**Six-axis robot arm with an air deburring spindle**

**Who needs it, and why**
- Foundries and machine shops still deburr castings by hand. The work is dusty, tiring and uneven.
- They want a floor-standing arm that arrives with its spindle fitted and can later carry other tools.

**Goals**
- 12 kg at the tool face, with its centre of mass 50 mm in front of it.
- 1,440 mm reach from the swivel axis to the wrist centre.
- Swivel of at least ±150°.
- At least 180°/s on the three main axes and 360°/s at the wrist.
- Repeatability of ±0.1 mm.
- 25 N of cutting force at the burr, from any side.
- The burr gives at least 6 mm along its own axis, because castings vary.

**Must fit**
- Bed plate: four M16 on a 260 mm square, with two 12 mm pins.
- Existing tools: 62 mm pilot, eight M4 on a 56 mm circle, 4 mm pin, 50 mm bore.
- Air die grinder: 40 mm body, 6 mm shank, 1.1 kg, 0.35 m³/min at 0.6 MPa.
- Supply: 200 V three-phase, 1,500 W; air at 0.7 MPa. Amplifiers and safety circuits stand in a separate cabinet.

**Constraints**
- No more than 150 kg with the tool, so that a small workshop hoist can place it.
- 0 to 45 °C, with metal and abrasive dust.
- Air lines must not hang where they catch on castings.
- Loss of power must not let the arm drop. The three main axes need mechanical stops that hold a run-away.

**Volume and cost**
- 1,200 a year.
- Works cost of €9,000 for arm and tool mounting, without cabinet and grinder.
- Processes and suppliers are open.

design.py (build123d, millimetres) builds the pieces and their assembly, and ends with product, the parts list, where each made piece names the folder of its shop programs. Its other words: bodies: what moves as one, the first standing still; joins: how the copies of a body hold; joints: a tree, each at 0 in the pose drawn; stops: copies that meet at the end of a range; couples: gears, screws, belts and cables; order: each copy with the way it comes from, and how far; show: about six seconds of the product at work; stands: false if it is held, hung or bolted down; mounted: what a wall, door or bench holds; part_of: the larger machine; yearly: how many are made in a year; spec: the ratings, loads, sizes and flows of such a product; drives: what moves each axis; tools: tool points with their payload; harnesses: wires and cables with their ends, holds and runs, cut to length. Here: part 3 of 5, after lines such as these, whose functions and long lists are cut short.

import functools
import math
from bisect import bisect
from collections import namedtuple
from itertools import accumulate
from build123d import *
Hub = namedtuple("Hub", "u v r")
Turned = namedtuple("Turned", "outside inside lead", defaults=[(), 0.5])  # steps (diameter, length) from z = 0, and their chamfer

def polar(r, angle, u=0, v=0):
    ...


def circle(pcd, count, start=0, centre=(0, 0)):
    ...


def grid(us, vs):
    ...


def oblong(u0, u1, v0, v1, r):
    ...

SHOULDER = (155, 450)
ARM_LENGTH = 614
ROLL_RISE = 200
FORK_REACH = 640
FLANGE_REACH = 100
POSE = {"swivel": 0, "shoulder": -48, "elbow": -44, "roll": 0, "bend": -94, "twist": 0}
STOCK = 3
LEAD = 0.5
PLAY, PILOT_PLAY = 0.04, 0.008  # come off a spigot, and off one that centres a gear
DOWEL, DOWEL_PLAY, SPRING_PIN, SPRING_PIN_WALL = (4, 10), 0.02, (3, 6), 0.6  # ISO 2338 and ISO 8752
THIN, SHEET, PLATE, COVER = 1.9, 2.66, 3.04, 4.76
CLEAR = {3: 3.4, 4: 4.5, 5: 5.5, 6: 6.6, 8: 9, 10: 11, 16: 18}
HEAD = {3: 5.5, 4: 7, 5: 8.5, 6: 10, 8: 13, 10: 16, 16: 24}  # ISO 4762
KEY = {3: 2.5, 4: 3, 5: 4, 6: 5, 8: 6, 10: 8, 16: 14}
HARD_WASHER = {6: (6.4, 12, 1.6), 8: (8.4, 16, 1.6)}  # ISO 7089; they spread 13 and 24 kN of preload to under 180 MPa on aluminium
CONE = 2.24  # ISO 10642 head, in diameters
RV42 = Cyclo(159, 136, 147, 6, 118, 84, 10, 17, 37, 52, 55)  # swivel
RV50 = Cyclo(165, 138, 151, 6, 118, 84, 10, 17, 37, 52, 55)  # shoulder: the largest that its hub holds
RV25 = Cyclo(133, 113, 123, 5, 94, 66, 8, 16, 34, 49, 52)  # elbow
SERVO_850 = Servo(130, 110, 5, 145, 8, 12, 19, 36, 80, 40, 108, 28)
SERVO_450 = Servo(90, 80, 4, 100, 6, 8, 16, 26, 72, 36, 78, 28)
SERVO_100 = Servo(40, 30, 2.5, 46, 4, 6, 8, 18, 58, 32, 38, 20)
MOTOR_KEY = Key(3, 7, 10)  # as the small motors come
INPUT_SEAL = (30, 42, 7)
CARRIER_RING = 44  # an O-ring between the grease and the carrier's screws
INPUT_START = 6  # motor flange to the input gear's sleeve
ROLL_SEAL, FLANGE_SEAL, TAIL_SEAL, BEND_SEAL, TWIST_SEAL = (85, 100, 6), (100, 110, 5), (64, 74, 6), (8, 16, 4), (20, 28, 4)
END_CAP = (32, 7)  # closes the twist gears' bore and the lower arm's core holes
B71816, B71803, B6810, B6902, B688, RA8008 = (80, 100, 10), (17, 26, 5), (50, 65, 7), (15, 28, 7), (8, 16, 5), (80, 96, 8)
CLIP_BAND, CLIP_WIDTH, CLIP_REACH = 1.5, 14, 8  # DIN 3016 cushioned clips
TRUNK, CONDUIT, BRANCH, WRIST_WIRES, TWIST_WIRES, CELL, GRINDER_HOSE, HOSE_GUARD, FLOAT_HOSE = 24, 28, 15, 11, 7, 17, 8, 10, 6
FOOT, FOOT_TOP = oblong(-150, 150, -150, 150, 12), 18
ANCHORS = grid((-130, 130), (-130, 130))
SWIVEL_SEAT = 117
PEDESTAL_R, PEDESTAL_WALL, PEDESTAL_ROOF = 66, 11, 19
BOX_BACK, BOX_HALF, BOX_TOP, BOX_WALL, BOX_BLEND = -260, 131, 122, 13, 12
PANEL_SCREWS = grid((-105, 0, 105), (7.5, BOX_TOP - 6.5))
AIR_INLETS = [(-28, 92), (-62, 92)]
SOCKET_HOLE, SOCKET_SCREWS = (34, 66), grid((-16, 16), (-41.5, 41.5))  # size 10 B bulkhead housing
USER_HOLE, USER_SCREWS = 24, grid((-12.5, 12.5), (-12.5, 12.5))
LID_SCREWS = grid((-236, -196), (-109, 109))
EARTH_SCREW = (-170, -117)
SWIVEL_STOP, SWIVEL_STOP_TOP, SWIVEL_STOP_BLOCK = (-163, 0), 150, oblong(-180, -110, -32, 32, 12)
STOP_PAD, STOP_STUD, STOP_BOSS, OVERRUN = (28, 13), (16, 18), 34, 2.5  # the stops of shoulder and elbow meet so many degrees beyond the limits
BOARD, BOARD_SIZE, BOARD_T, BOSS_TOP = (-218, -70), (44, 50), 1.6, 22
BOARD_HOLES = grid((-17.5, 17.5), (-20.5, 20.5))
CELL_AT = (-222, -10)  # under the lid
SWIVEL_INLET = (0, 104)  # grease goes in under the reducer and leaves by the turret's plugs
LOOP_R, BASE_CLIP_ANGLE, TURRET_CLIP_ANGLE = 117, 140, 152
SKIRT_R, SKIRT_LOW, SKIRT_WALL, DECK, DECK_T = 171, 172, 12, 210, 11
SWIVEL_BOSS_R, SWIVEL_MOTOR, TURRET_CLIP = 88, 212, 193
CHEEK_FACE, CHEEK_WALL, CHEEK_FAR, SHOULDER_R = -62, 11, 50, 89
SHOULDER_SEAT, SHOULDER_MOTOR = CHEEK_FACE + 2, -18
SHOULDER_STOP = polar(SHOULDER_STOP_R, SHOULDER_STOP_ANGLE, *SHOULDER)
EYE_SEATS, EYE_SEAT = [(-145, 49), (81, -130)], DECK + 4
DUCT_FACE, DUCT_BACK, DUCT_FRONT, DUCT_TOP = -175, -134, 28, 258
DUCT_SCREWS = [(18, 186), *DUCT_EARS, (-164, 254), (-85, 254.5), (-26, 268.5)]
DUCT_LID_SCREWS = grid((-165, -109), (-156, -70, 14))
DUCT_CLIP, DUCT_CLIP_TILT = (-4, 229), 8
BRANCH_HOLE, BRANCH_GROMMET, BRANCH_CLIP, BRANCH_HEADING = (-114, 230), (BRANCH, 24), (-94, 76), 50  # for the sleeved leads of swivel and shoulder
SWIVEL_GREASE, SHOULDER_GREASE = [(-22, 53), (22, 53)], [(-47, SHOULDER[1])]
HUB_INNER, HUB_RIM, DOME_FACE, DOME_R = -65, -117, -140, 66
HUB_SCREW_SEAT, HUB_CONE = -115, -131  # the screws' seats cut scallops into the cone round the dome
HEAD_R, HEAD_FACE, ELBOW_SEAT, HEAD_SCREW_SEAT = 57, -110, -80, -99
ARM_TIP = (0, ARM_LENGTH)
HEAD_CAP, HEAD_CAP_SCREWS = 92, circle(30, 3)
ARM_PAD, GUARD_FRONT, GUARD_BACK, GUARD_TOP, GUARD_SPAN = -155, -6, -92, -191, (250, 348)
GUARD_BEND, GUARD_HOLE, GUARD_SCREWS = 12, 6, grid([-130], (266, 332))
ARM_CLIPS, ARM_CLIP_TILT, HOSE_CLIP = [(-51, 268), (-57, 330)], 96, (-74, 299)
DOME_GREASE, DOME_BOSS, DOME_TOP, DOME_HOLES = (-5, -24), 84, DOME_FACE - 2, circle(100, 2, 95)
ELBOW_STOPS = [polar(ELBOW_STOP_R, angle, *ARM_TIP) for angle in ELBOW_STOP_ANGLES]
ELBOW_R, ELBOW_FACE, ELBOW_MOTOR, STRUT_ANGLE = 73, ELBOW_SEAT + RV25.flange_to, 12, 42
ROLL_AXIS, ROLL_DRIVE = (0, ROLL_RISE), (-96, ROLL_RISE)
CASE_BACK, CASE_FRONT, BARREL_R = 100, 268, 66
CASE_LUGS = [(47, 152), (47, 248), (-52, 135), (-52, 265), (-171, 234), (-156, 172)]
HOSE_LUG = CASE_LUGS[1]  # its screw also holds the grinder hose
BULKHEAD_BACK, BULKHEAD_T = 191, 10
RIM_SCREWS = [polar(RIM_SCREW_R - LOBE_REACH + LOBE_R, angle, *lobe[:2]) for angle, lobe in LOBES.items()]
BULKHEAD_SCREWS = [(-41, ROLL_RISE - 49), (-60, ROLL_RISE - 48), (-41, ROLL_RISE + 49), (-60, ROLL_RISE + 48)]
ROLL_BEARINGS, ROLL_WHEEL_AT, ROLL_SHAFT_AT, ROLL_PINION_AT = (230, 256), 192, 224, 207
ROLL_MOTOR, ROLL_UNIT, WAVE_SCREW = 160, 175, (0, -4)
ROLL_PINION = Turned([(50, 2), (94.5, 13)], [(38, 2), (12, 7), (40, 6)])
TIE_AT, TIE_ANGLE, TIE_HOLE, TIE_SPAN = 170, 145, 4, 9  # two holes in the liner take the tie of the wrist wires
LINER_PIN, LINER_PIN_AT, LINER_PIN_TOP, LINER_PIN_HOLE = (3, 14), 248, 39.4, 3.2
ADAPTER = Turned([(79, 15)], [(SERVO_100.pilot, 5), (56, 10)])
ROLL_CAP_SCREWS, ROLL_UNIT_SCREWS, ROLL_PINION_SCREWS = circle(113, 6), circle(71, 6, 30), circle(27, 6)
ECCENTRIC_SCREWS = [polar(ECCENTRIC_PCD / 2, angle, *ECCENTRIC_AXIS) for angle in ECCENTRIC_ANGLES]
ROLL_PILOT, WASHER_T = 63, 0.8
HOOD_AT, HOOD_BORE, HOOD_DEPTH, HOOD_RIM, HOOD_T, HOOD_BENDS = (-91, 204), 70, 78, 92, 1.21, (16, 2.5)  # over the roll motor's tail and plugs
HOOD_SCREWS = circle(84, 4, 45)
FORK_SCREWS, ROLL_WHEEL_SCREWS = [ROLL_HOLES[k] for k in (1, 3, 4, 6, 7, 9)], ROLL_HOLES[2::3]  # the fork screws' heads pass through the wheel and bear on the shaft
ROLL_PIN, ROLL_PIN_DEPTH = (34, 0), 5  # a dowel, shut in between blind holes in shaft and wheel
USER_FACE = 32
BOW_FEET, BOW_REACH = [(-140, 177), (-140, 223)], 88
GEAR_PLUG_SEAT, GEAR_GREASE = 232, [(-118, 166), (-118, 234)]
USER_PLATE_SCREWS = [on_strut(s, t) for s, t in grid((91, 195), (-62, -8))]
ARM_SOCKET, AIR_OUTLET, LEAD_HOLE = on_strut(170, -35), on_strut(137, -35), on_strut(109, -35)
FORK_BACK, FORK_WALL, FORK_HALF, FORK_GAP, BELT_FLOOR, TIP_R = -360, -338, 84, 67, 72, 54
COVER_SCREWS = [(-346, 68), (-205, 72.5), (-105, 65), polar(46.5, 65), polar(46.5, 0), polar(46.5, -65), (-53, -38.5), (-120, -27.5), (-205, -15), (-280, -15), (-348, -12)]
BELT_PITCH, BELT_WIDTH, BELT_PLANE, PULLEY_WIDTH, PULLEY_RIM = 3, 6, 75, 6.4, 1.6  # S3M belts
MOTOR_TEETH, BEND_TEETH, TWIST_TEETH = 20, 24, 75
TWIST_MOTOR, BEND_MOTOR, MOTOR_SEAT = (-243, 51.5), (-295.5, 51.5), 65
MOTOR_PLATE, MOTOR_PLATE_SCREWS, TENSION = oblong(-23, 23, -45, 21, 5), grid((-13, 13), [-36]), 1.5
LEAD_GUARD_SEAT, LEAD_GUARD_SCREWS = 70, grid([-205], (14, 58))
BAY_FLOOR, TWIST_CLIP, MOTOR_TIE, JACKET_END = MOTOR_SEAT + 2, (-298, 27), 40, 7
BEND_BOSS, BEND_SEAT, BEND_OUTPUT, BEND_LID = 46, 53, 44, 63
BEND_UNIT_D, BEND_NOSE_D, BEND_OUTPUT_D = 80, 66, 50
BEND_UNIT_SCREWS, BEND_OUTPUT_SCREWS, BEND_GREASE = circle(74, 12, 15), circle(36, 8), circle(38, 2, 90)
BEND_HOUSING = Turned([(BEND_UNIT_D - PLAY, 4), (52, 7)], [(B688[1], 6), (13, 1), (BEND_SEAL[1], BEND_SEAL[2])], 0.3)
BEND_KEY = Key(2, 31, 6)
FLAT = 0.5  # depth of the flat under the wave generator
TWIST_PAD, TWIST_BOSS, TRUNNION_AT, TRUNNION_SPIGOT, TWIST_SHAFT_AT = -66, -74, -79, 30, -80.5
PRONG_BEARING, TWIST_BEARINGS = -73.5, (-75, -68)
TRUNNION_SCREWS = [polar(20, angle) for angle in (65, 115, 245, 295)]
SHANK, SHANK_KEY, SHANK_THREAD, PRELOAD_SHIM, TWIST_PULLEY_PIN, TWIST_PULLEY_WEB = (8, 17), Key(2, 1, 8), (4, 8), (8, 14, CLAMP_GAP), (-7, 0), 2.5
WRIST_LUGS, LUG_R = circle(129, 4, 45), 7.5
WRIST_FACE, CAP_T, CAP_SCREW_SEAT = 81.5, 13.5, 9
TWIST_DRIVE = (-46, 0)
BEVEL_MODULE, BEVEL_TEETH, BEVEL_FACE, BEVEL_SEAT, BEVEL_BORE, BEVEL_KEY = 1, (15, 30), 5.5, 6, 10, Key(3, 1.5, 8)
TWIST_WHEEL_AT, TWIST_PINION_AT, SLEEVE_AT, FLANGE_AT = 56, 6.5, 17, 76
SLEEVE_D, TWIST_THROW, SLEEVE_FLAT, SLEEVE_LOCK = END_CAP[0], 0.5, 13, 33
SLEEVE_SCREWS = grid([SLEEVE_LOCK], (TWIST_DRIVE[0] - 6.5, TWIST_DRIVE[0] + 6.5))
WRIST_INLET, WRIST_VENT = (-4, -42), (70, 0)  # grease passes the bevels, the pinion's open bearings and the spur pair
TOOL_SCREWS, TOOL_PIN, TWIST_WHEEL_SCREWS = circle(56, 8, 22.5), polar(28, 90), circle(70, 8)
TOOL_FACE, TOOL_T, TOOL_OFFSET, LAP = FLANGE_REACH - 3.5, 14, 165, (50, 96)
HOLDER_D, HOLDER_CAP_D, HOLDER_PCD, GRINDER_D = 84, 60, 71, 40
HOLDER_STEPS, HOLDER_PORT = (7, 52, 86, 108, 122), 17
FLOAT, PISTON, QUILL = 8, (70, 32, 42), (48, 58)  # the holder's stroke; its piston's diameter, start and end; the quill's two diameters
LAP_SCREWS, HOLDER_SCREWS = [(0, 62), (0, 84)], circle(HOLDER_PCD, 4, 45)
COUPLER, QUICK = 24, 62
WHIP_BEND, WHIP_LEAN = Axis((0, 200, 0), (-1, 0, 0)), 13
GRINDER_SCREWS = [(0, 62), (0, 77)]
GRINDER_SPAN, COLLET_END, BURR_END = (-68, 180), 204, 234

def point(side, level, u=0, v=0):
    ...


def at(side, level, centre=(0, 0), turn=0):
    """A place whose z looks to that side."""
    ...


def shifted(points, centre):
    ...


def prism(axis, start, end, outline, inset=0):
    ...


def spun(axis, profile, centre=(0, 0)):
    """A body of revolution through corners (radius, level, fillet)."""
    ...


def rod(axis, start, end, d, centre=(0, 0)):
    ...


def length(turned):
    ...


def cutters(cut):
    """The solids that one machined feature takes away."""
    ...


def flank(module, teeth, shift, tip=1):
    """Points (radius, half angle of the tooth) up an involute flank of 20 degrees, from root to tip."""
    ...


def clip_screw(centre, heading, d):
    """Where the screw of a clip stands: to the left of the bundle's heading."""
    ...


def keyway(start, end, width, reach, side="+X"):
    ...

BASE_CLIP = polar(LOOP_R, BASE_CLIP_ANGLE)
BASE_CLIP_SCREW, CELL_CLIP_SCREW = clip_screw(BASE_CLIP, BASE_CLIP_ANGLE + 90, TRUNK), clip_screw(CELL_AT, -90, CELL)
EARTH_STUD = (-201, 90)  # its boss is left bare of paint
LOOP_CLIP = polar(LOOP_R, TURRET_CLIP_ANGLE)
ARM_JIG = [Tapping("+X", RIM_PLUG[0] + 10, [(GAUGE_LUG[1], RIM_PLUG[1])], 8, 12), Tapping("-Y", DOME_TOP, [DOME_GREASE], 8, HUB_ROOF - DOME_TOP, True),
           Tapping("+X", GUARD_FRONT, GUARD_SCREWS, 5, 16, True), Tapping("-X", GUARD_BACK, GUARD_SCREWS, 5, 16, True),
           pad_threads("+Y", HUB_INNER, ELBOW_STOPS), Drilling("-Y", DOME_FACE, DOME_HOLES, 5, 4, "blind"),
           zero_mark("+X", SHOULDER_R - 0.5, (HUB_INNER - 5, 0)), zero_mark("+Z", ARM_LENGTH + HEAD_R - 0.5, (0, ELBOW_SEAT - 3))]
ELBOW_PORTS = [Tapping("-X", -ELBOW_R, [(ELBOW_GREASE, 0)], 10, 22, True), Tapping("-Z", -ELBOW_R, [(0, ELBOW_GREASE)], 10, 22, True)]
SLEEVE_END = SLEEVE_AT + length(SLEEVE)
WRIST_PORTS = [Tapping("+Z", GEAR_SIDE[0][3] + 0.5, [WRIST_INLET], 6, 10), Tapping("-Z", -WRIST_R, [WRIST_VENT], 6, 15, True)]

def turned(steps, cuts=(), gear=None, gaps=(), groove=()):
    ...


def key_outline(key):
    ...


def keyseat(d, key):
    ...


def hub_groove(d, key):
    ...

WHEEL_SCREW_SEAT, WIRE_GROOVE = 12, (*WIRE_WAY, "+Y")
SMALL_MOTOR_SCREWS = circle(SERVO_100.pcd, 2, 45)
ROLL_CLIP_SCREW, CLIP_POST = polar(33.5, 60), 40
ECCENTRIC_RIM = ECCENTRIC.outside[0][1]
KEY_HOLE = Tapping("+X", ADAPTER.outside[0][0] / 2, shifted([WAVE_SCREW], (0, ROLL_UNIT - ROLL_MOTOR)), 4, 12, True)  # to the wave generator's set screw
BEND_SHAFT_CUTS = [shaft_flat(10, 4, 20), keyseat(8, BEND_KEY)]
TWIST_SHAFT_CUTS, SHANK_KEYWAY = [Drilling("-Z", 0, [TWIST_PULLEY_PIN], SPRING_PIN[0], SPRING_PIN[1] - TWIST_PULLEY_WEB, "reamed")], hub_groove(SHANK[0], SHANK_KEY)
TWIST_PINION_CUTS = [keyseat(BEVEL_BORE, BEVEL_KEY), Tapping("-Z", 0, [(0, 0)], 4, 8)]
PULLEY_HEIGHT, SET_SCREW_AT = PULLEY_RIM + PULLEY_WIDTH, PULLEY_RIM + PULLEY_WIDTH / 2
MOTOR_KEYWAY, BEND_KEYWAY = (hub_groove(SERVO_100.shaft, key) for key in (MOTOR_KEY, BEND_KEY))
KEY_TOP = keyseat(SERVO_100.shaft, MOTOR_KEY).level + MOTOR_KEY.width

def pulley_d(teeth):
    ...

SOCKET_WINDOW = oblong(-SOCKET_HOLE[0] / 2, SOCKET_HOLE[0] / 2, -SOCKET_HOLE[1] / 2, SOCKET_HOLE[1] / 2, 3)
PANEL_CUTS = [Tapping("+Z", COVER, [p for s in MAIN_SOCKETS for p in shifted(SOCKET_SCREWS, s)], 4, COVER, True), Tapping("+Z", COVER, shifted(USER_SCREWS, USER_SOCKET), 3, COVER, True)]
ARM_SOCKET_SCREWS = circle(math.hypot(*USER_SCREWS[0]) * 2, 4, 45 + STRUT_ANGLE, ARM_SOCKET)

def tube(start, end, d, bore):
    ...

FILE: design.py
def hexagon(start, end, across):
    return prism("Z", start, end, [(*p, 0) for p in circle(across / math.cos(math.pi / 6), 6)])


def d_hole(start, end, d):
    return rod("Z", start, end, d) & prism("Z", start, end, oblong(-d, d / 2 - FLAT, -d, d, 0))


def rods(start, end, d, points):
    return [rod("Z", start, end, d, p) for p in points]


def unit(solids, less=()):
    with BuildPart() as part:
        add(solids)
        if less:
            add(less, mode=Mode.SUBTRACT)
    return part.part


def make_screw(standard, d, long):
    tip = min(0.12 * d, 0.6)
    head, top, key = {"ISO4762": ([(d / 2, 0), (HEAD[d] / 2, 0), (HEAD[d] / 2, 0.9 * d), (0.45 * HEAD[d], d)], d, KEY[d]),
                      "ISO7380": ([(d / 2, 0), (0.95 * d, 0), (0.95 * d, 0.08 * d), (0.86 * d, 0.22 * d), (0.39 * d, 0.55 * d)], 0.55 * d, 0.6 * d),
                      "ISO10642": ([(d / 2, -0.62 * d), (CONE * d / 2, 0)], 0, 0.63 * d),
                      "ISO4026": ([(d / 2, 0)], 0, d / 2)}[standard]
    return unit(spun("Z", [(0, -long), (d / 2 - tip, -long), (d / 2, tip - long), *head, (0, top)]), [hexagon(top - d / 2, top + 1, key)])


def make_anchor_bolt():
    return make_screw("ISO4762", 16, FOOT_TOP + 3)  # drawn down to the bed plate


def make_washer(bore, d, thickness):
    return unit(tube(0, thickness, d, bore))


def make_nut():
    return unit(hexagon(0, 4.7, 8), [rod("Z", 0, 4.7, 5)])


def make_clip_post():
    return unit([hexagon(0, CLIP_POST, 8), rod("Z", -8, 0, 5)], [rod("Z", CLIP_POST - 12, CLIP_POST, 5)])


def make_key(key):
    return unit(prism("Z", 0, key.width, key_outline(key._replace(start=-key.length / 2))))


def make_dowel():
    return turned(Turned([DOWEL], (), 0.4))


def make_spring_pin(d, long):
    return unit(tube(0, long, d + PLAY, d - 2 * SPRING_PIN_WALL), [keyway(0, long, 0.4, d)])


def make_grease_plug():
    return unit(spun("Z", [(0, -7), (4, -7), (4, 0), (6, 0), (6, 3, 1), (0, 3)]), [hexagon(-1, 4, 4)])


def make_bearing_ring(bearing, outer):
    bore, d, width = bearing
    race = bore + 0.32 * (d - bore)
    return turned(Turned([(d if outer else race, width)], [(race + 0.06 if outer else bore, width)], 0.3))


def make_seal(seal):
    bore, d, width = seal
    r, wall = bore / 2, (d - bore) / 2
    return unit(spun("Z", [(r + 0.6, 0), (d / 2, 0), (d / 2, width), (d / 2 - 1.3, width), (d / 2 - 1.3, 1.5), (r + wall / 3, 1.5), (r + wall / 3, width - 1), (r, width - 1), (r, width - 3)]))


def make_o_ring(bore, cord):
    with BuildPart() as ring:
        Torus((bore + cord) / 2, cord / 2)
    return ring.part


def make_sealing_cap():
    d, width = END_CAP
    return unit(rod("Z", 0, width, d), [rod("Z", 2, width, d - 4)])


def make_stop_pad():
    (d, high), (stud, long) = STOP_PAD, STOP_STUD
    return unit(spun("Z", [(0, -long), (stud / 2 - 1, -long), (stud / 2, 1 - long), (stud / 2, 0), (d / 2, 0), (d / 2, high, 1), (0, high)]), [hexagon(high - 6, high, 8)])


def make_clip(d):
    """Its screw stands at the origin, and the bundle runs along y."""
    r, half = d / 2 + CLIP_BAND, CLIP_WIDTH / 2
    eye = (d / 2 + CLIP_REACH, r)
    return unit([rod("Y", -half, half, 2 * r, eye), prism("Z", 0, 2 * CLIP_BAND, [(-6, -half, 5), (eye[0], -half, 0), (eye[0], half, 0), (-6, half, 5)])], [rod("Y", -half, half, d, eye), rod("Z", 0, 2 * CLIP_BAND, CLEAR[5 if d > 10 else 4])])


def make_grommet(bore, hole, wall):
    return unit(spun("Z", [(bore / 2, -wall), (hole / 2, -wall), (hole / 2, 0), (hole / 2 + 3, 0), (hole / 2 + 3, 2.5, 1), (bore / 2, 2.5, 1)]))


def make_cyclo_case(c):
    r, s = c.d / 2, (c.spigot - PLAY) / 2
    ring = spun("Z", [(c.hub / 2 - 2, 3), (s, 3), (s, c.flange_from), (r, c.flange_from), (r, c.flange_to), (s, c.flange_to), (s, c.flange_to + 2), (s - 1.6, c.flange_to + 2), (s - 1.6, c.flange_to + 4.7), (s, c.flange_to + 4.7),
                      (s, c.flange_to + 6.5), (s - 0.5, c.flange_to + 7), (s - 7.5, c.flange_to + 7), (s - 7.5, c.length), (c.hub / 2 - 2, c.length)])
    return unit(ring, rods(c.flange_from, c.flange_to, c.screw if c is RV50 else CLEAR[c.screw], circle(c.pcd, 16)))

def make_cyclo_carrier(c):
    """Output flange and hold plate, with the two cycloid discs between them and a spur wheel on each of the three cranks."""
    r, wheel, hole = c.hub / 2 - 2.05, c.hub / 2 - 11, INPUT_SEAL[0] + 2
    cranks = circle(wheel + 17, 3, 60)
    output = spun("Z", [(hole / 2, 0), (c.hub / 2 - 0.5, 0), ((c.hub - PLAY) / 2, 0.5), ((c.hub - PLAY) / 2, 2.9), (r, 2.9), (r, 21), (hole / 2, 21)])
    discs = [rod("Z", z, z + 9.5, 2 * r - 3, (throw, 0)) for z, throw in ((21.5, 1.3), (31.5, -1.3))]
    hold = spun("Z", [(hole / 2, 41.5), (r, 41.5), (r, c.length + 0.1), (r + 1.5, c.length + 0.1), (r + 1.5, c.length + 2), (hole / 2, c.length + 2)])
    return unit([output, *discs, hold, *rods(20, c.gears, 16, cranks), *rods(20, 42, 24, circle(c.hub_pcd - 6, 3)), *rods(c.gears, c.gears + 8, wheel, cranks)],
                [rod("Z", 0, c.length, hole), tube(0, 1.6, CARRIER_RING + 4.7, CARRIER_RING - 0.7), *rods(0, 19, c.hub_screw, circle(c.hub_pcd, 9))])


def make_input_gear(servo, long):
    """Keyed sleeve with its seal land, and the sun pinion at its tip."""
    bore = servo.shaft_h - INPUT_START
    body = spun("Z", [(0, 0), (INPUT_SEAL[0] / 2, 0), (INPUT_SEAL[0] / 2, bore), (INPUT_SEAL[0] / 2 - 2, bore + 3), (8, bore + 3), (8, long - 0.5), (7.5, long), (0, long)])
    return unit(body, [rod("Z", 0, bore, servo.shaft + 0.02), prism("Z", 0, bore, oblong(0, servo.shaft / 2 + 2.3, -2.5, 2.5, 0)), rod("Z", 0, long, CLEAR[5])])


def servo_outline(s, start, end):
    body = prism("Z", -end, -start, oblong(-s.square / 2, s.square / 2, -s.square / 2, s.square / 2, 0))
    return body & rod("Z", -end, -start, s.pcd + 2.2 * s.screw)


def servo_sockets(s):
    """Mouths of the power and the encoder socket."""
    tail = s.stator + s.brake + s.encoder
    return [(-7, 0, -tail), (8, 0, -tail)] if s is SERVO_100 else [(s.square / 2 + 14, 0, 22 - s.stator), (s.encoder_d / 2 + 14, 0, s.encoder / 2 - tail)]


def make_stator(s):
    small = s is SERVO_100
    solids = [servo_outline(s, 0, s.stator), spun("Z", [(0, 0), ((s.pilot - PLAY) / 2, 0), ((s.pilot - PLAY) / 2, s.pilot_h - LEAD), (s.pilot / 2 - LEAD, s.pilot_h), (0, s.pilot_h)])]
    less = [rod("Z", -s.stator, s.pilot_h, s.shaft + 0.06), rod("Z", 8 - s.stator, -s.flange - 2, 0.55 * s.square), *rods(-s.stator, -s.flange, HEAD[s.screw] + 6, circle(s.pcd, 4, 45)),
            *rods(-s.flange, 0, s.screw if small else CLEAR[s.screw], circle(s.pcd, 2 if small else 4, 45))]
    if not small:
        x, _, z = servo_sockets(s)[0]
        solids += [prism("X", 0, x - 11, oblong(-13, 13, z - 13, z + 13, 3)), rod("X", 0, x, 20, (0, z))]
        less += [rod("X", x - 1, x, 17, (0, z)), tube(-1.6, 0, s.pilot + 6.7, s.pilot + 1.3)]
    return unit(solids, less)


def make_brake(s):
    end = s.stator + s.brake
    shell = servo_outline(s, s.stator, end) & spun("Z", [(0, -s.stator), (s.pcd / 2 - s.screw - 1, -s.stator, 1), (s.pcd / 2 - s.screw - 1, -end, 3), (0, -end)]) if s is not SERVO_100 else servo_outline(s, s.stator, end)
    return unit(shell, [rod("Z", -end, 0, s.shaft + 1), rod("Z", -s.stator - 12, -s.stator - 7, 0.7 * s.square)])


def make_encoder(s):
    start = -s.stator - s.brake
    tail, r = start - s.encoder, s.encoder_d / 2
    solids, less = [spun("Z", [(0, start), (r, start), (r - 1, tail, s.square / 16), (0, tail)])], [rod("Z", start - 10, start, 0.7 * s.encoder_d)]
    (px, _, _), (x, _, z) = servo_sockets(s)
    if s is SERVO_100:
        less += [prism("Z", tail, tail + 6.5, oblong(px - 3.7, px + 3.7, -5.2, 5.2, 0)), prism("Z", tail, tail + 3.5, oblong(x - 2.3, x + 2.3, -5.2, 5.2, 0))]
    else:
        lugs = circle(s.encoder_d - 3, 4, 45)  # the end cap's screws
        solids += [rod("X", 0, x, 14, (0, z)), *rods(tail + 5, start, s.square / 9, lugs), *rods(tail + 1, tail + 5, HEAD[4], lugs)]
        less += [rod("X", x - 1, x, 12, (0, z)), *(Pos(p) * hexagon(tail - 1, tail + 3, KEY[4]) for p in lugs)]
    return unit(solids, less)


def make_rotor(s):
    """Shaft, magnets, brake disc and code disc."""
    tail = -s.stator - s.brake - 6
    solids = [rod("Z", tail, s.shaft_h, s.shaft), rod("Z", 8.1 - s.stator, -s.flange - 2.1, 0.55 * s.square - 1), rod("Z", -s.stator - 11.8, -s.stator - 7.2, 0.7 * s.square - 2), rod("Z", tail, tail + 1.5, 0.6 * s.encoder_d)]
    if s is SERVO_100:
        return unit([*solids, prism("X", 0, KEY_TOP, key_outline(MOTOR_KEY))])
    return unit([*solids, prism("X", 0, s.shaft / 2 + 2, [Hub(0, INPUT_START + 4, 2.5), Hub(0, s.shaft_h - 4, 2.5)])], [rod("Z", s.shaft_h - 14, s.shaft_h, 5)])


def make_roll_reducer_case():
    """Size 17 cup unit; z = 0 is its input face."""
    return unit(spun("Z", [(22, -3), ((56 - PLAY) / 2, -3), ((56 - PLAY) / 2, 0), (39.5, 0), (39.5, 16), ((ROLL_PILOT - PLAY) / 2, 16), ((ROLL_PILOT - PLAY) / 2, 30.5), (31, 31), (19.5, 31), (19.5, 28), (25, 28), (25, 20), (22, 20)]), rods(0, 16, CLEAR[4], ROLL_UNIT_SCREWS))


def make_roll_flexspline():
    r = (ROLL_PINION.inside[0][0] - PILOT_PLAY) / 2
    return unit(spun("Z", [(21.2, 0), (21.9, 0), (21.9, 20.05), (24.95, 20.05), (24.95, 27.95), (r, 27.95), (r, 34), (0, 34), (0, 20), (21.2, 20)]), rods(22.5, 34, 5, ROLL_PINION_SCREWS))


def make_roll_wave_generator():
    return unit([rod("Z", 0.5, 7, 42.3), rod("Z", -8, 0.5, 20)], [rod("Z", -8, 7, SERVO_100.shaft), keyway(-8, 7, *MOTOR_KEYWAY), rod("X", MOTOR_KEYWAY[1], 11, 3, WAVE_SCREW)])


def make_bend_reducer_case():
    """Flat unit with a 50 x 66 x 8 crossed roller bearing and its seal in the nose; z = 0 is its output face."""
    low, high, r = BEND_SEAT - BEND_OUTPUT, BEND_LID - BEND_OUTPUT, (BEND_UNIT_D - PLAY) / 2
    bore, nose = BEND_OUTPUT_D / 2 + 0.05, BEND_NOSE_D / 2
    return unit(spun("Z", [(bore, 1.5), (nose, 1.5), (nose, low), (r - 0.3, low), (r, low + 0.3), (r, high), (26.05, high), (26.05, 7), (29, 7), (29, 4), (bore, 4)]), rods(low, high, CLEAR[3], BEND_UNIT_SCREWS))


def make_bend_flexspline():
    low, r = BEND_SEAT - BEND_OUTPUT, (BEND_OUTPUT_D - PLAY) / 2
    cup = [(6.5, 0), (r - 0.3, 0), (r, 0.3), (r, 4.05), (28.95, 4.05), (28.95, 6.95), (26, 6.95), (26, 18.5), (25, 18.5), (25, low), (22.5, low), (22.5, 6), (B688[1] / 2, 6), (B688[1] / 2, 1), (6.5, 1)]
    return unit(spun("Z", cup), rods(0, 6, CLEAR[4], BEND_OUTPUT_SCREWS))


def make_bend_wave_generator():
    return unit(rod("Z", 11.5, 18, 49.9), [d_hole(11.5, 18, 10)])


def bevel_teeth(teeth, mate, shift):
    """Root cone and teeth of a straight bevel gear, with its apex at the origin and its back toward +z."""
    cone, slant = math.atan2(teeth, mate), BEVEL_MODULE * math.hypot(teeth, mate) / 2
    toe, line = 1 - BEVEL_FACE / slant, flank(BEVEL_MODULE, teeth / math.cos(cone), shift, 0.9)
    back = Plane((0, 0, slant / math.cos(cone)), x_dir=(math.cos(cone), 0, -math.sin(cone)), z_dir=(math.sin(cone), 0, math.cos(cone)))
    line = [(line[0][0] - 0.4, line[0][1]), *line]
    heel = [back.from_local_coords(polar(r, a)) for r, a in line + [(r, -a) for r, a in line[::-1]]]
    tooth = Solid.make_loft([Wire.make_polygon([p * f for p in heel]) for f in (1, toe)], ruled=True)
    root = back.from_local_coords((line[1][0], 0))
    blank = spun("Z", [(0, root.Z * (toe - 0.02)), (root.X * (toe - 0.02), root.Z * (toe - 0.02)), (root.X * 1.02, root.Z * 1.02), (root.X * 1.02, root.Z + 0.8), (0, root.Z + 0.8)])
    return [blank, *(tooth.rotate(Axis.Z, 360 * k / teeth) for k in range(teeth))]


COLLAR = TWIST_DRIVE[0] - TWIST_BEARINGS[1] - B71803[2]  # from the apex to the bevel pinion's shoulder
SHANK_END, SHANK_SEAT = COLLAR + SHANK[1], keyseat(SHANK[0], SHANK_KEY._replace(start=COLLAR + SHANK_KEY.start))


def make_bevel_pinion():
    teeth = [solid.rotate(Axis.Z, 180 / BEVEL_TEETH[0]) for solid in bevel_teeth(*BEVEL_TEETH, 0.3)]
    return unit([*teeth, rod("Z", COLLAR - 2, COLLAR, 12), rod("Z", COLLAR - 1.2, COLLAR, 19), rod("Z", COLLAR, SHANK_END, SHANK[0] - PILOT_PLAY)],
                [*cutters(SHANK_SEAT), rod("Z", SHANK_END - SHANK_THREAD[1], SHANK_END, SHANK_THREAD[0])])


def make_bevel_wheel():
    return unit([*bevel_teeth(*BEVEL_TEETH[::-1], -0.3), rod("Z", 9, SLEEVE_AT, 18)],
                [rod("Z", 0, BEVEL_SEAT, 15), rod("Z", 0, SLEEVE_AT, BEVEL_BORE), keyway(0, SLEEVE_AT, *hub_groove(BEVEL_BORE, BEVEL_KEY))])


def make_belt(motor, teeth):
    wheels = [Hub(*motor, pulley_d(MOTOR_TEETH) / 2), Hub(0, 0, pulley_d(teeth) / 2)]
    return unit(prism("Z", 0, BELT_WIDTH, wheels, -0.8), [prism("Z", 0, BELT_WIDTH, wheels)])


def make_main_socket():
    return unit([prism("Z", 0, 4, oblong(-21.5, 21.5, -47, 47, 5)), prism("Z", 4, 28, SOCKET_WINDOW, -3), *(rod("X", -25, 25, 5, (v, 16)) for v in (-20, 20))], [prism("Z", 0, 28, SOCKET_WINDOW, 0.5), *rods(0, 4, CLEAR[4], SOCKET_SCREWS)])


def make_power_insert():
    """Three modules in a frame, whose earth contact closes first."""
    return unit(prism("Z", -12, 22, SOCKET_WINDOW, 0.48), [*rods(14, 22, 5.5, grid((-10.5, -3.5, 3.5, 10.5), [-15])), *rods(14, 22, 3.6, grid((-9, -3, 3, 9), (-3, 3))),
                                                          *rods(14, 22, 2.6, grid(range(-10, 11, 4), (12, 18))), *rods(10, 22, 4, [(0, 27)])])


def make_socket_insert():
    return unit(prism("Z", -12, 22, SOCKET_WINDOW, 0.48), rods(14, 22, 2.6, grid((-10, -5, 0, 5, 10), range(-24, 25, 6))))


def make_user_socket():
    return unit([prism("Z", 0, 3, oblong(-16.5, 16.5, -16.5, 16.5, 4)), spun("Z", [(0, -10), (USER_HOLE / 2 - 0.3, -10), (USER_HOLE / 2 - 0.3, 9), (14, 9), (14, 22, 2), (0, 22)])], rods(0, 3, CLEAR[3], USER_SCREWS))


def make_air_inlet():
    return unit([hexagon(0, 16, 22), rod("Z", -16, 0, 16)], [rod("Z", -16, 16, 6), rod("Z", 4, 16, 16.66)])  # Rc 3/8


def make_air_port():
    return unit([hexagon(0, 8, 19), rod("Z", -16, 0, 16), rod("Z", 8, 16, 14)], [rod("Z", -16, 16, 6)])


def make_port_nut():
    return unit(hexagon(0, 5, 19), [rod("Z", 0, 5, 16)])


def make_union():
    return unit([hexagon(0, 5, 12), rod("Z", -16, 11, 10)], [rod("Z", -16, 11, 3)])


def make_battery():
    return turned(Turned([(CELL, 50)], (), 1))


def make_tie_bow():
    half, r = math.dist(*BOW_FEET) / 2, 3.5
    with BuildPart() as bow:
        with BuildLine(Plane.YZ):
            FilletPolyline((-half, 0), (-half, BOW_REACH), (half, BOW_REACH), (half, 0), radius=8)
        with BuildSketch(Plane((0, -half, 0))):
            Circle(r)
        sweep()
        add(rods(0, 9, 4, [(0, -half), (0, half)]), mode=Mode.SUBTRACT)
    return bow.part


# Holder and grinder: z = 0 is the underside of the holder plate, and +z points to the burr.
def make_holder_cap():
    r, bore = (HOLDER_CAP_D - PLAY) / 2, QUILL[0] / 2
    return unit(spun("Z", [(bore, -20), (bore, HOLDER_STEPS[0]), (HOLDER_D / 2, HOLDER_STEPS[0]), (HOLDER_D / 2, 0, 1), (r, 0), (r, -44, 5), (GRINDER_D / 2 + 1, -44), (GRINDER_D / 2 + 1, -20)]),
                rods(0, HOLDER_STEPS[0], 5, circle(HOLDER_PCD, 4)))


def make_holder_cylinder():
    """Air from the port presses the piston forward; the work pushes it back."""
    d, start, end = PISTON
    return unit(tube(*HOLDER_STEPS[:2], HOLDER_D, QUILL[1]), [rod("Z", start - FLOAT, end, d), rod("X", HOLDER_D / 2 - 8, HOLDER_D, 5, (0, HOLDER_PORT)), rod("X", 0, HOLDER_D, 3, (0, HOLDER_PORT))])


def make_holder_quill():
    (d, start, end), (thin, thick) = PISTON, QUILL
    return unit([rod("Z", -10, HOLDER_STEPS[-1], thin - PLAY), rod("Z", start, end, d - PLAY), rod("Z", end, 96, thick - PLAY), keyway(64, 94, 6 - PLAY, thick / 2 + 3, "+Y")],
                [rod("Z", -10, HOLDER_STEPS[-1], GRINDER_D), *(rod("X", 0, HOLDER_D, 6, p) for p in GRINDER_SCREWS)])


def make_holder_nose():
    r, (_, start, ring, cup, end) = HOLDER_D / 2, HOLDER_STEPS
    thin, thick = (d / 2 for d in QUILL)
    return unit(spun("Z", [(thick, start), (r, start, 1), (r, ring, 3), (r - 5, ring + 2), (r - 5, cup, 4), (thin, end - 6), (thin, 98), (thick, 98)]),
                [keyway(start, 98, 6, thick + 3.5, "+Y"), *(rod("X", 0, HOLDER_D, CLEAR[6], p) for p in GRINDER_SCREWS)])


def make_grinder_body():
    top, r = GRINDER_SPAN[0], GRINDER_D / 2
    body = spun("Z", [(0, top), (12, top), (14, top + 8), (r - 3, top + 10, 2), (r - 3, -44), (r, -40), (r, 124), (r - 2, 128), (r - 2, 156, 3), (14, 160), (14, 170), (10, GRINDER_SPAN[1]), (0, GRINDER_SPAN[1])])
    return unit(body, [rod("Z", 20, GRINDER_SPAN[1], 10.06), rod("Z", 30, 80, 26, (2, 0)), rod("Z", top, top + 10, 10), rod("Z", top, 31, 6, (0, 0))])


def make_grinder_spindle():
    """Vane rotor, shaft and collet nut for 6 mm shanks."""
    nose = GRINDER_SPAN[1] + 1
    return unit([rod("Z", 22, nose, 10), rod("Z", 30.05, 79.95, 21.8), rod("Z", nose, nose + 10, 11), hexagon(nose + 10, COLLET_END - 3, 14), rod("Z", COLLET_END - 3, COLLET_END, 11)], [rod("Z", COLLET_END - 20, COLLET_END, 6)])


def make_burr():
    return unit(spun("Z", [(0, COLLET_END - 20), (3, COLLET_END - 20), (3, BURR_END - 14, 20), (0.4, BURR_END), (0, BURR_END)]))


def make_hose_coupler():
    return unit([rod("Z", -8, 0, 10), hexagon(0, 8, 17), rod("Z", 8, COUPLER, 14)], [rod("Z", -8, COUPLER, 6)])


def make_whip_hose():
    with BuildPart() as hose:
        with BuildSketch():
            Circle(5)
            Circle(3, mode=Mode.SUBTRACT)
        revolve(axis=WHIP_BEND, revolution_arc=WHIP_LEAN)
    return hose.part


def make_quick_coupling():
    return unit([rod("Z", 0, 14, 12), hexagon(14, 22, 14), spun("Z", [(0, 22), (8.5, 22, 1), (8.5, 44, 1), (0, 44)]), hexagon(44, 52, 14), rod("Z", 52, QUICK, 13)], [rod("Z", 0, QUICK, 6)])


def make_elbow_fitting():
    return unit([rod("Z", -5, 0, 5), hexagon(0, 13, 11), rod("Y", 0, 18, 10.4, (0, 7))], [rod("Z", -5, 8, 2.5), rod("Y", 0, 18, 3, (0, 7))])


# ================================================================ places
BASE = Location()
TURRET = Rot(0, 0, POSE["swivel"])
ARM = TURRET * Pos(point("Y", 0, *SHOULDER)) * Rot(0, POSE["shoulder"], 0)
ELBOW = ARM * Pos(0, 0, ARM_LENGTH) * Rot(0, -POSE["elbow"], 0)
UPPER = ELBOW * Pos(FORK_REACH, 0, ROLL_RISE) * Rot(POSE["roll"], 0, 0)
WRIST = UPPER * Rot(0, -POSE["bend"], 0)
FLANGE = WRIST * Rot(POSE["twist"], 0, 0)
FRAMES = {"base": BASE, "turret": TURRET, "lower arm": ARM, "elbow": ELBOW, "upper arm": UPPER, "wrist": WRIST, "flange": FLANGE}
OVER = Rot(180, 0, 0)

SWIVEL_UNIT = at("+Z", SWIVEL_SEAT)
SHOULDER_CARRIER, SHOULDER_CASE = TURRET * at("-Y", SHOULDER_SEAT, SHOULDER), ARM * at("-Y", SHOULDER_SEAT)
ELBOW_CARRIER, ELBOW_CASE = ARM * at("+Y", ELBOW_SEAT, ARM_TIP), ELBOW * at("+Y", ELBOW_SEAT)
ROLL_REDUCER, BEND_REDUCER, BEND_FLEXSPLINE = ELBOW * at("+X", ROLL_UNIT, ROLL_DRIVE), UPPER * at("+Y", BEND_OUTPUT), WRIST * at("+Y", BEND_OUTPUT)
HOLDER = FLANGE * at("+X", TOOL_FACE + TOOL_T, (0, TOOL_OFFSET), 45)
PANEL_FACE, PLATE_FACE = BOX_BACK - COVER, USER_FACE + PLATE
# size, the body that carries it, place
MOTORS = {"swivel": (SERVO_450, "turret", TURRET * at("-Z", SWIVEL_MOTOR, turn=-90)),
          "shoulder": (SERVO_850, "turret", TURRET * at("-Y", SHOULDER_MOTOR, SHOULDER, 180)),
          "elbow": (SERVO_450, "elbow", ELBOW * at("-Y", ELBOW_MOTOR, turn=STRUT_ANGLE + 90)),
          "roll": (SERVO_100, "elbow", ELBOW * at("+X", ROLL_MOTOR, ROLL_DRIVE)),
          "bend": (SERVO_100, "upper arm", UPPER * at("+Y", MOTOR_SEAT, BEND_MOTOR, 90)),
          "twist": (SERVO_100, "upper arm", UPPER * at("-Y", -MOTOR_SEAT, TWIST_MOTOR, 90))}
MOTOR = {axis: place for axis, (_, _, place) in MOTORS.items()}
SHORT_INPUT = SWIVEL_MOTOR - SWIVEL_SEAT - RV42.gears + 0.5 - INPUT_START
LONG_INPUT = SHOULDER_MOTOR - SHOULDER_SEAT + RV50.gears + 8.5 - INPUT_START
PULLEY_SEAT = Pos(0, 0, BELT_PLANE - PULLEY_RIM - MOTOR_SEAT)
BEND_PULLEY_AT = UPPER * at("-Y", BELT_PLANE + PULLEY_HEIGHT)
BEND_SHAFT_AT, TWIST_PINION_PLACE = BEND_REDUCER * Pos(0, 0, 1), WRIST * at("+X", TWIST_PINION_AT, TWIST_DRIVE, 180)
BEVEL_PINION = WRIST * at("-Y", TWIST_DRIVE[0])
HOOD = ELBOW * at("+X", CASE_BACK - SHEET - HOOD_DEPTH, HOOD_AT)
CELL_LEVEL = BOX_TOP - CLIP_BAND - CELL / 2
AIR_PORTS = [*(at("-X", PANEL_FACE, p) for p in AIR_INLETS), ELBOW * at("+Y", PLATE_FACE, AIR_OUTLET)]
WHIP = FLANGE * at("-X", TOOL_FACE + TOOL_T + GRINDER_SPAN[0] - COUPLER, (0, TOOL_OFFSET))
COUPLING = WHIP * Pos(WHIP_BEND.position) * Rot(-WHIP_LEAN, 0, 0) * Pos(-WHIP_BEND.position)
FLOAT_FITTING = HOLDER * at("+X", HOLDER_D / 2, (0, HOLDER_PORT), 180)


def on_roll_axis(x):
    return UPPER * at("+X", x - FORK_REACH)


def clip_at(body, side, level, centre, heading, d):
    turn = heading - 90 if side in ("+X", "-Y", "+Z") else 90 - heading
    return FRAMES[body] * at(side, level, clip_screw(centre, heading, d), turn)


# bundle's diameter, body, place
CLIPS = {"base clip": (TRUNK, "base", clip_at("base", "+Z", BOSS_TOP, BASE_CLIP, BASE_CLIP_ANGLE + 90, TRUNK)),
         "battery clip": (CELL, "base", clip_at("base", "-Z", BOX_TOP, CELL_AT, -90, CELL)),
         "loop clip": (TRUNK, "turret", clip_at("turret", "-Z", TURRET_CLIP, LOOP_CLIP, TURRET_CLIP_ANGLE + 90, TRUNK)),
         "duct clip": (CONDUIT, "turret", clip_at("turret", "-Y", DUCT_BACK, DUCT_CLIP, DUCT_CLIP_TILT, CONDUIT)),
         "branch clip": (BRANCH, "turret", clip_at("turret", "+Z", DECK, BRANCH_CLIP, BRANCH_HEADING, BRANCH)),
         "lower clip": (CONDUIT, "lower arm", clip_at("lower arm", "-Y", ARM_PAD, ARM_CLIPS[0], ARM_CLIP_TILT + 180, CONDUIT)),
         "upper clip": (CONDUIT, "lower arm", clip_at("lower arm", "-Y", ARM_PAD, ARM_CLIPS[1], ARM_CLIP_TILT + 180, CONDUIT)),
         "hose clip": (FLOAT_HOSE, "lower arm", clip_at("lower arm", "-Y", ARM_PAD, HOSE_CLIP, ARM_CLIP_TILT, FLOAT_HOSE)),
         "twist clip": (TWIST_WIRES, "upper arm", clip_at("upper arm", "-Y", -BAY_FLOOR, TWIST_CLIP, 180, TWIST_WIRES)),
         "supply clip": (HOSE_GUARD, "elbow", ELBOW * at("-X", CASE_BACK - SHEET, HOSE_LUG, 10)),
         "roll clip": (WRIST_WIRES, "elbow", ELBOW * at("-X", ROLL_MOTOR - CLIP_POST, *shifted([ROLL_CLIP_SCREW], ROLL_DRIVE), -90))}

# size, inner ring's body, outer ring's body, place
BEARINGS = {"rear roll": ("71816", "upper arm", "elbow", on_roll_axis(ROLL_BEARINGS[0])),
            "front roll": ("71816", "upper arm", "elbow", on_roll_axis(ROLL_BEARINGS[1])),
            "inner bend": ("688", "bend input", "wrist", BEND_FLEXSPLINE * Pos(0, 0, 1)),
            "outer bend": ("688", "bend input", "upper arm", UPPER * at("+Y", BEND_LID + 1)),
            "prong": ("6810", "wrist", "upper arm", UPPER * at("+Y", PRONG_BEARING)),
            "outer twist": ("71803", "twist input", "wrist", WRIST * at("+Y", TWIST_BEARINGS[0])),
            "inner twist": ("71803", "twist input", "wrist", WRIST * at("+Y", TWIST_BEARINGS[1])),
            "rear pinion": ("6902", "twist pinion", "wrist", WRIST * at("+X", SLEEVE_AT, TWIST_DRIVE)),
            "front pinion": ("6902", "twist pinion", "wrist", WRIST * at("-X", SLEEVE_END, TWIST_DRIVE)),
            "output": ("RA8008", "flange", "wrist", WRIST * at("+X", FLANGE_AT))}


def screws(piece, body, side, level, points, frame=None):
    return piece, body, [(frame or FRAMES[body]) * at(side, level, p) for p in points]


# Standard parts by their job: piece, body, places. Painted screws are sprayed with the castings.
FITTED = {
    "anchor washers": screws("Washer M16", "base", "+Z", FOOT_TOP, ANCHORS),
    "anchor screws": screws("Anchor bolt", "base", "+Z", FOOT_TOP + 3, ANCHORS),
    "panel screws": screws("Painted screw M5x12", "base", "-X", PANEL_FACE, PANEL_SCREWS),
    "socket screws": screws("Screw M4x8", "base", "-X", PANEL_FACE - 4, PANEL_CUTS[0].points),
    "base user screws": screws("Screw M3x8", "base", "-X", PANEL_FACE - 3, PANEL_CUTS[1].points),
    "battery lid screws": screws("Button screw M5x10", "base", "+Z", BOX_TOP + THIN, LID_SCREWS),
    "board screws": screws("Screw M3x8", "base", "+Z", BOSS_TOP + BOARD_T, shifted(BOARD_HOLES, BOARD)),
    "earth screw": screws("Screw M8x12", "base", "+Z", BOX_TOP + STOCK, [EARTH_SCREW]),
    "earth stud": screws("Screw M5x12", "base", "+Z", BOSS_TOP + 1, [EARTH_STUD]),
    "swivel pad": screws("Stop pad", "base", "+Z", SWIVEL_STOP_TOP, [SWIVEL_STOP]),
    "swivel inlet": screws("Set screw M10x10", "base", "-X", -PEDESTAL_R, [SWIVEL_INLET]),
    "eye plugs": screws("Set screw M10x10", "turret", "+Z", EYE_SEAT - 1, EYE_SEATS),
    "swivel carrier screws": screws("Screw M10x35", "base", "-Z", SWIVEL_SEAT - PEDESTAL_ROOF, circle(RV42.hub_pcd, 9)),
    "swivel case screws": screws("Screw M6x35", "turret", "-Z", SWIVEL_SEAT + RV42.flange_from, circle(RV42.pcd, 16)),
    "swivel plugs": screws("Grease plug", "turret", "+Z", SWIVEL_MOTOR, SWIVEL_GREASE),
    "duct cover screws": screws("Button screw M5x10", "turret", "-Y", DUCT_FACE - SHEET, DUCT_SCREWS),
    "duct lid screws": screws("Painted screw M5x12", "turret", "+Z", DUCT_TOP + THIN, DUCT_LID_SCREWS),
    "shoulder pad": screws("Stop pad", "turret", "-Y", CHEEK_FACE, [SHOULDER_STOP]),
    "shoulder carrier screws": screws("Screw M10x35", "turret", "+Y", SHOULDER_SEAT + PEDESTAL_ROOF, circle(RV50.hub_pcd, 9, 0, SHOULDER)),
    "shoulder case washers": screws("Hard washer M6", "lower arm", "-Y", HUB_SCREW_SEAT, circle(RV50.pcd, 16)),
    "shoulder case screws": screws("Painted screw M6x35", "lower arm", "-Y", HUB_SCREW_SEAT - HARD_WASHER[6][2], circle(RV50.pcd, 16)),
    "dome plug": screws("Grease plug", "lower arm", "-Y", DOME_TOP, [DOME_GREASE]),
    "elbow pads": screws("Stop pad", "lower arm", "+Y", HUB_INNER, ELBOW_STOPS),
    "shoulder inlet": screws("Set screw M10x10", "turret", "-X", SHOULDER[0] - SHOULDER_R + 1, SHOULDER_GREASE),
    **{job: screws("Set screw M10x10", "elbow", port.side, port.level + 1, port.points) for job, port in zip(("elbow inlet", "elbow vent"), ELBOW_PORTS)},
    "gauge plug": screws("Grease plug", "lower arm", *ARM_JIG[0][:3]),
    "elbow carrier washers": screws("Hard washer M8", "lower arm", "-Y", HEAD_SCREW_SEAT, circle(RV25.hub_pcd, 9, 0, ARM_TIP)),
    "elbow carrier screws": screws("Screw M8x35", "lower arm", "-Y", HEAD_SCREW_SEAT - HARD_WASHER[8][2], circle(RV25.hub_pcd, 9, 0, ARM_TIP)),
    "arm cap screws": screws("Button screw M4x10", "lower arm", "-Y", HEAD_FACE - THIN, shifted(HEAD_CAP_SCREWS, ARM_TIP)),
    "front guard screws": screws("Button screw M5x10", "lower arm", "+X", GUARD_FRONT + THIN, GUARD_SCREWS),
    "rear guard screws": screws("Button screw M5x10", "lower arm", "-X", GUARD_BACK - THIN, GUARD_SCREWS),
    "elbow case screws": screws("Painted screw M5x30", "elbow", "-Y", ELBOW_SEAT + RV25.flange_from, circle(RV25.pcd, 16)),
    "gear plugs": screws("Grease plug", "elbow", "+X", GEAR_PLUG_SEAT, GEAR_GREASE),
    "roll cap screws": screws("Screw M4x16", "elbow", "+X", CASE_FRONT + 6, shifted(ROLL_CAP_SCREWS, ROLL_AXIS)),
    "bulkhead screws": screws("Screw M4x20", "elbow", "-X", BULKHEAD_BACK, BULKHEAD_SCREWS),
    "rim screws": screws("Screw M3x20", "elbow", "-X", BULKHEAD_BACK, RIM_SCREWS),
    "eccentric washers": screws("Washer M4", "elbow", "-X", BULKHEAD_BACK - ECCENTRIC_RIM, ECCENTRIC_SCREWS),
    "eccentric screws": screws("Screw M4x14", "elbow", "-X", BULKHEAD_BACK - ECCENTRIC_RIM - WASHER_T, ECCENTRIC_SCREWS),
    "hood screws": screws("Screw M3x8", "elbow", "-Z", HOOD_DEPTH - HOOD_T, HOOD_SCREWS, HOOD),
    "clip post": screws("Clip post", "elbow", "-X", ROLL_MOTOR, shifted([ROLL_CLIP_SCREW], ROLL_DRIVE)),
    "roll reducer screws": screws("Screw M4x40", "elbow", "-X", ROLL_MOTOR, shifted(ROLL_UNIT_SCREWS, ROLL_DRIVE)),
    "roll motor screws": screws("Screw M4x10", "elbow", "+Z", ADAPTER.inside[0][1], SMALL_MOTOR_SCREWS, MOTOR["roll"]),
    "wave screw": screws("Set screw M3x4", "roll rotor", "+X", KEY_TOP + 4, [WAVE_SCREW], ROLL_REDUCER),
    "key hole plug": screws("Set screw M4x6", "elbow", "+X", KEY_HOLE.level - 0.5, KEY_HOLE.points, MOTOR["roll"]),
    "roll pinion screws": screws("Screw M5x16", "roll pinion", "+X", ROLL_PINION_AT + 9, shifted(ROLL_PINION_SCREWS, ROLL_DRIVE), ELBOW),
    "elbow cover screws": screws("Button screw M4x10", "elbow", "-X", CASE_BACK - SHEET, [p for p in CASE_LUGS if p != HOSE_LUG]),
    "bow screws": screws("Screw M4x10", "elbow", "+X", CASE_BACK, BOW_FEET),
    "user plate screws": screws("Button screw M4x10", "elbow", "+Y", PLATE_FACE, USER_PLATE_SCREWS),
    "arm user screws": screws("Screw M3x8", "elbow", "+Y", PLATE_FACE + 3, ARM_SOCKET_SCREWS),
    "roll dowel": screws("Dowel", "upper arm", "-Z", ROLL_PIN_DEPTH, [ROLL_PIN], on_roll_axis(ROLL_SHAFT_AT)),
    "liner pin": screws("Liner pin", "upper arm", "+X", LINER_PIN_TOP - LINER_PIN[1], [(0, 0)], on_roll_axis(LINER_PIN_AT) * Rot(0, 0, TIE_ANGLE)),
    "roll wheel screws": screws("Screw M5x30", "upper arm", "-Z", WHEEL_SCREW_SEAT, ROLL_WHEEL_SCREWS, on_roll_axis(ROLL_WHEEL_AT)),
    "fork screws": screws("Screw M6x70", "upper arm", "-Z", 0, FORK_SCREWS, on_roll_axis(ROLL_SHAFT_AT)),
    "lead guard screws": screws("Button screw M4x10", "upper arm", "+Y", LEAD_GUARD_SEAT + THIN, LEAD_GUARD_SCREWS),
    "bend shim": screws("Bend shim", "bend input", "-Z", 0, [(0, 0)], BEARINGS["outer bend"][3]),
    "bend case screws": screws("Screw M3x20", "upper arm", "+Y", BEND_LID + 4, BEND_UNIT_SCREWS),
    "bend output screws": screws("Screw M4x12", "wrist", "+Y", BEND_OUTPUT + 6, BEND_OUTPUT_SCREWS),
    "bend pulley screw": screws("Set screw M3x4", "bend input", "+Y", 8, [(0, SET_SCREW_AT)], BEND_PULLEY_AT),
    "bend key": screws("Key 2x6", "bend input", "+X", BEND_SHAFT_CUTS[1].level, [(0, BEND_KEY.start + BEND_KEY.length / 2)], BEND_SHAFT_AT),
    "bend plugs": screws("Set screw M6x8", "upper arm", "+Y", BEND_LID + length(BEND_HOUSING), BEND_GREASE),
    "trunnion screws": screws("Screw M4x16", "wrist", "-Y", PRONG_BEARING, TRUNNION_SCREWS),

    "wrist inlet": screws("Set screw M6x8", "wrist", "+Z", WRIST_PORTS[0].level - 0.5, [WRIST_INLET]),
    "wrist vent": screws("Set screw M6x8", "wrist", "-Z", WRIST_PORTS[1].level + 0.5, [WRIST_VENT]),
    "preload shim": screws("Preload shim", "twist input", "+Z", COLLAR, [(0, 0)], BEVEL_PINION),
    "shank key": screws("Key 2x8", "twist input", "+X", SHANK_SEAT.level, [(0, COLLAR + SHANK_KEY.start + SHANK_KEY.length / 2)], BEVEL_PINION),
    "pulley pin": screws("Spring pin", "twist input", "-Y", TWIST_SHAFT_AT + TWIST_SHAFT_CUTS[0].depth, [TWIST_PULLEY_PIN], WRIST),
    "twist pulley screw": screws("Sunk screw M4x10", "twist input", "-Y", -BELT_PLANE - PULLEY_HEIGHT, [(0, 0)], WRIST),
    "sleeve screws": screws("Set screw M5x20", "wrist", "+Z", TWIST_THROW + SLEEVE_FLAT + 20, SLEEVE_SCREWS),
    "bevel key": screws("Key 3x8", "twist pinion", "+X", TWIST_PINION_CUTS[0].level, [(0, BEVEL_KEY.start + BEVEL_KEY.length / 2)], TWIST_PINION_PLACE),
    "bevel washer": screws("Wide washer M4", "twist pinion", "-X", BEVEL_SEAT, [TWIST_DRIVE], WRIST),
    "bevel screw": screws("Screw M4x8", "twist pinion", "-X", BEVEL_SEAT - 1, [TWIST_DRIVE], WRIST),
    "cap shim": screws("Cap shim", "wrist", "+X", FLANGE_AT + RA8008[2], [(0, 0)]),
    "wrist cap screws": screws("Screw M4x16", "wrist", "+X", WRIST_FACE + CAP_SCREW_SEAT, WRIST_LUGS),
    "twist wheel screws": screws("Screw M3x20", "flange", "+X", FLANGE_AT + 14, TWIST_WHEEL_SCREWS),
    "tool dowel": screws("Dowel", "flange", "+X", FLANGE_REACH - 6, [TOOL_PIN]),
    "tool screws": screws("Screw M4x12", "flange", "+X", TOOL_FACE + 9.5, TOOL_SCREWS),
    "lap screws": screws("Bright screw M6x14", "flange", "+X", TOOL_FACE + TOOL_T, LAP_SCREWS),
    "holder screws": screws("Screw M5x20", "flange", "-X", TOOL_FACE, shifted(HOLDER_SCREWS, (0, TOOL_OFFSET))),
    "grinder screws": screws("Set screw M6x8", "quill", "+X", GRINDER_D / 2 + 8, GRINDER_SCREWS, HOLDER),
    "cap seal": screws("Roll seal", "elbow", "-X", CASE_FRONT + 4 + ROLL_SEAL[2], [ROLL_AXIS]),
    "bulkhead seal": screws("Roll seal", "elbow", "+X", BULKHEAD_BACK + 3, [ROLL_AXIS]),
}
for axis, side, sign, centre in (("bend", "+Y", 1, BEND_MOTOR), ("twist", "-Y", -1, TWIST_MOTOR)):
    FITTED[f"{axis} motor screws"] = screws("Screw M4x8", "upper arm", "+Z", PLATE, SMALL_MOTOR_SCREWS, MOTOR[axis])
    FITTED[f"{axis} plate washers"] = screws("Washer M4", "upper arm", side, sign * (MOTOR_SEAT + PLATE), shifted(MOTOR_PLATE_SCREWS, centre))  # they bridge the slots
    FITTED[f"{axis} plate screws"] = screws("Screw M4x12", "upper arm", side, sign * (MOTOR_SEAT + PLATE + WASHER_T), shifted(MOTOR_PLATE_SCREWS, centre))
    FITTED[f"{axis} set screw"] = screws("Set screw M3x4", f"{axis} rotor", "+Y", 8, [(0, SET_SCREW_AT)], MOTOR[axis] * PULLEY_SEAT)
    FITTED[f"{axis} cover screws"] = screws("Sunk screw M4x12", "upper arm", side, sign * (FORK_HALF + COVER), COVER_SCREWS)
for axis, size, gear, motor_screw, gear_screw, case, carrier in (
        ("swivel", RV42, SHORT_INPUT, "M6x20", "M5x25", ("turret", TURRET * SWIVEL_UNIT), ("base", SWIVEL_UNIT)),
        ("shoulder", RV50, LONG_INPUT, "M8x25", "M5x80", ("lower arm", SHOULDER_CASE), ("turret", SHOULDER_CARRIER)),
        ("elbow", RV25, SHORT_INPUT, "M6x20", "M5x25", ("elbow", ELBOW_CASE), ("lower arm", ELBOW_CARRIER))):
    servo, body, place = MOTORS[axis]
    FITTED[f"{axis} motor screws"] = screws(f"Screw {motor_screw}", body, "-Z", -servo.flange, circle(servo.pcd, 4, 45), place)
    FITTED[f"{axis} gear screw"] = screws(f"Screw {gear_screw}", f"{axis} rotor", "+Z", INPUT_START + gear, [(0, 0)], place)
    FITTED[f"{axis} seal"] = ("Input seal", body, [place * Pos(0, 0, servo.pilot_h + 4)])  # its lip faces the grease
    FITTED[f"{axis} motor ring"] = (f"O-ring {servo.pilot + 2}", body, [place * Pos(0, 0, -0.8)])
    FITTED[f"{axis} case ring"] = (f"O-ring {size.spigot - 4}", case[0], [case[1] * Pos(0, 0, size.flange_to + 3.35)])
    FITTED[f"{axis} carrier ring"] = (f"O-ring {CARRIER_RING}", carrier[0], [carrier[1] * Pos(0, 0, 0.8) * OVER])
for job, (d, body, place) in CLIPS.items():
    FITTED[job] = (f"Clip {d}", body, [place])
    FITTED[f"{job} screw"] = ({"hose clip": "Screw M4x10", "twist clip": "Screw M4x10", "supply clip": "Screw M4x12"}.get(job, "Screw M5x12"), body, [place * Pos(0, 0, 2 * CLIP_BAND)])
FITTED["battery clip screw"] = screws("Button screw M5x12", "base", "+Z", BOX_TOP + THIN, [CELL_CLIP_SCREW])
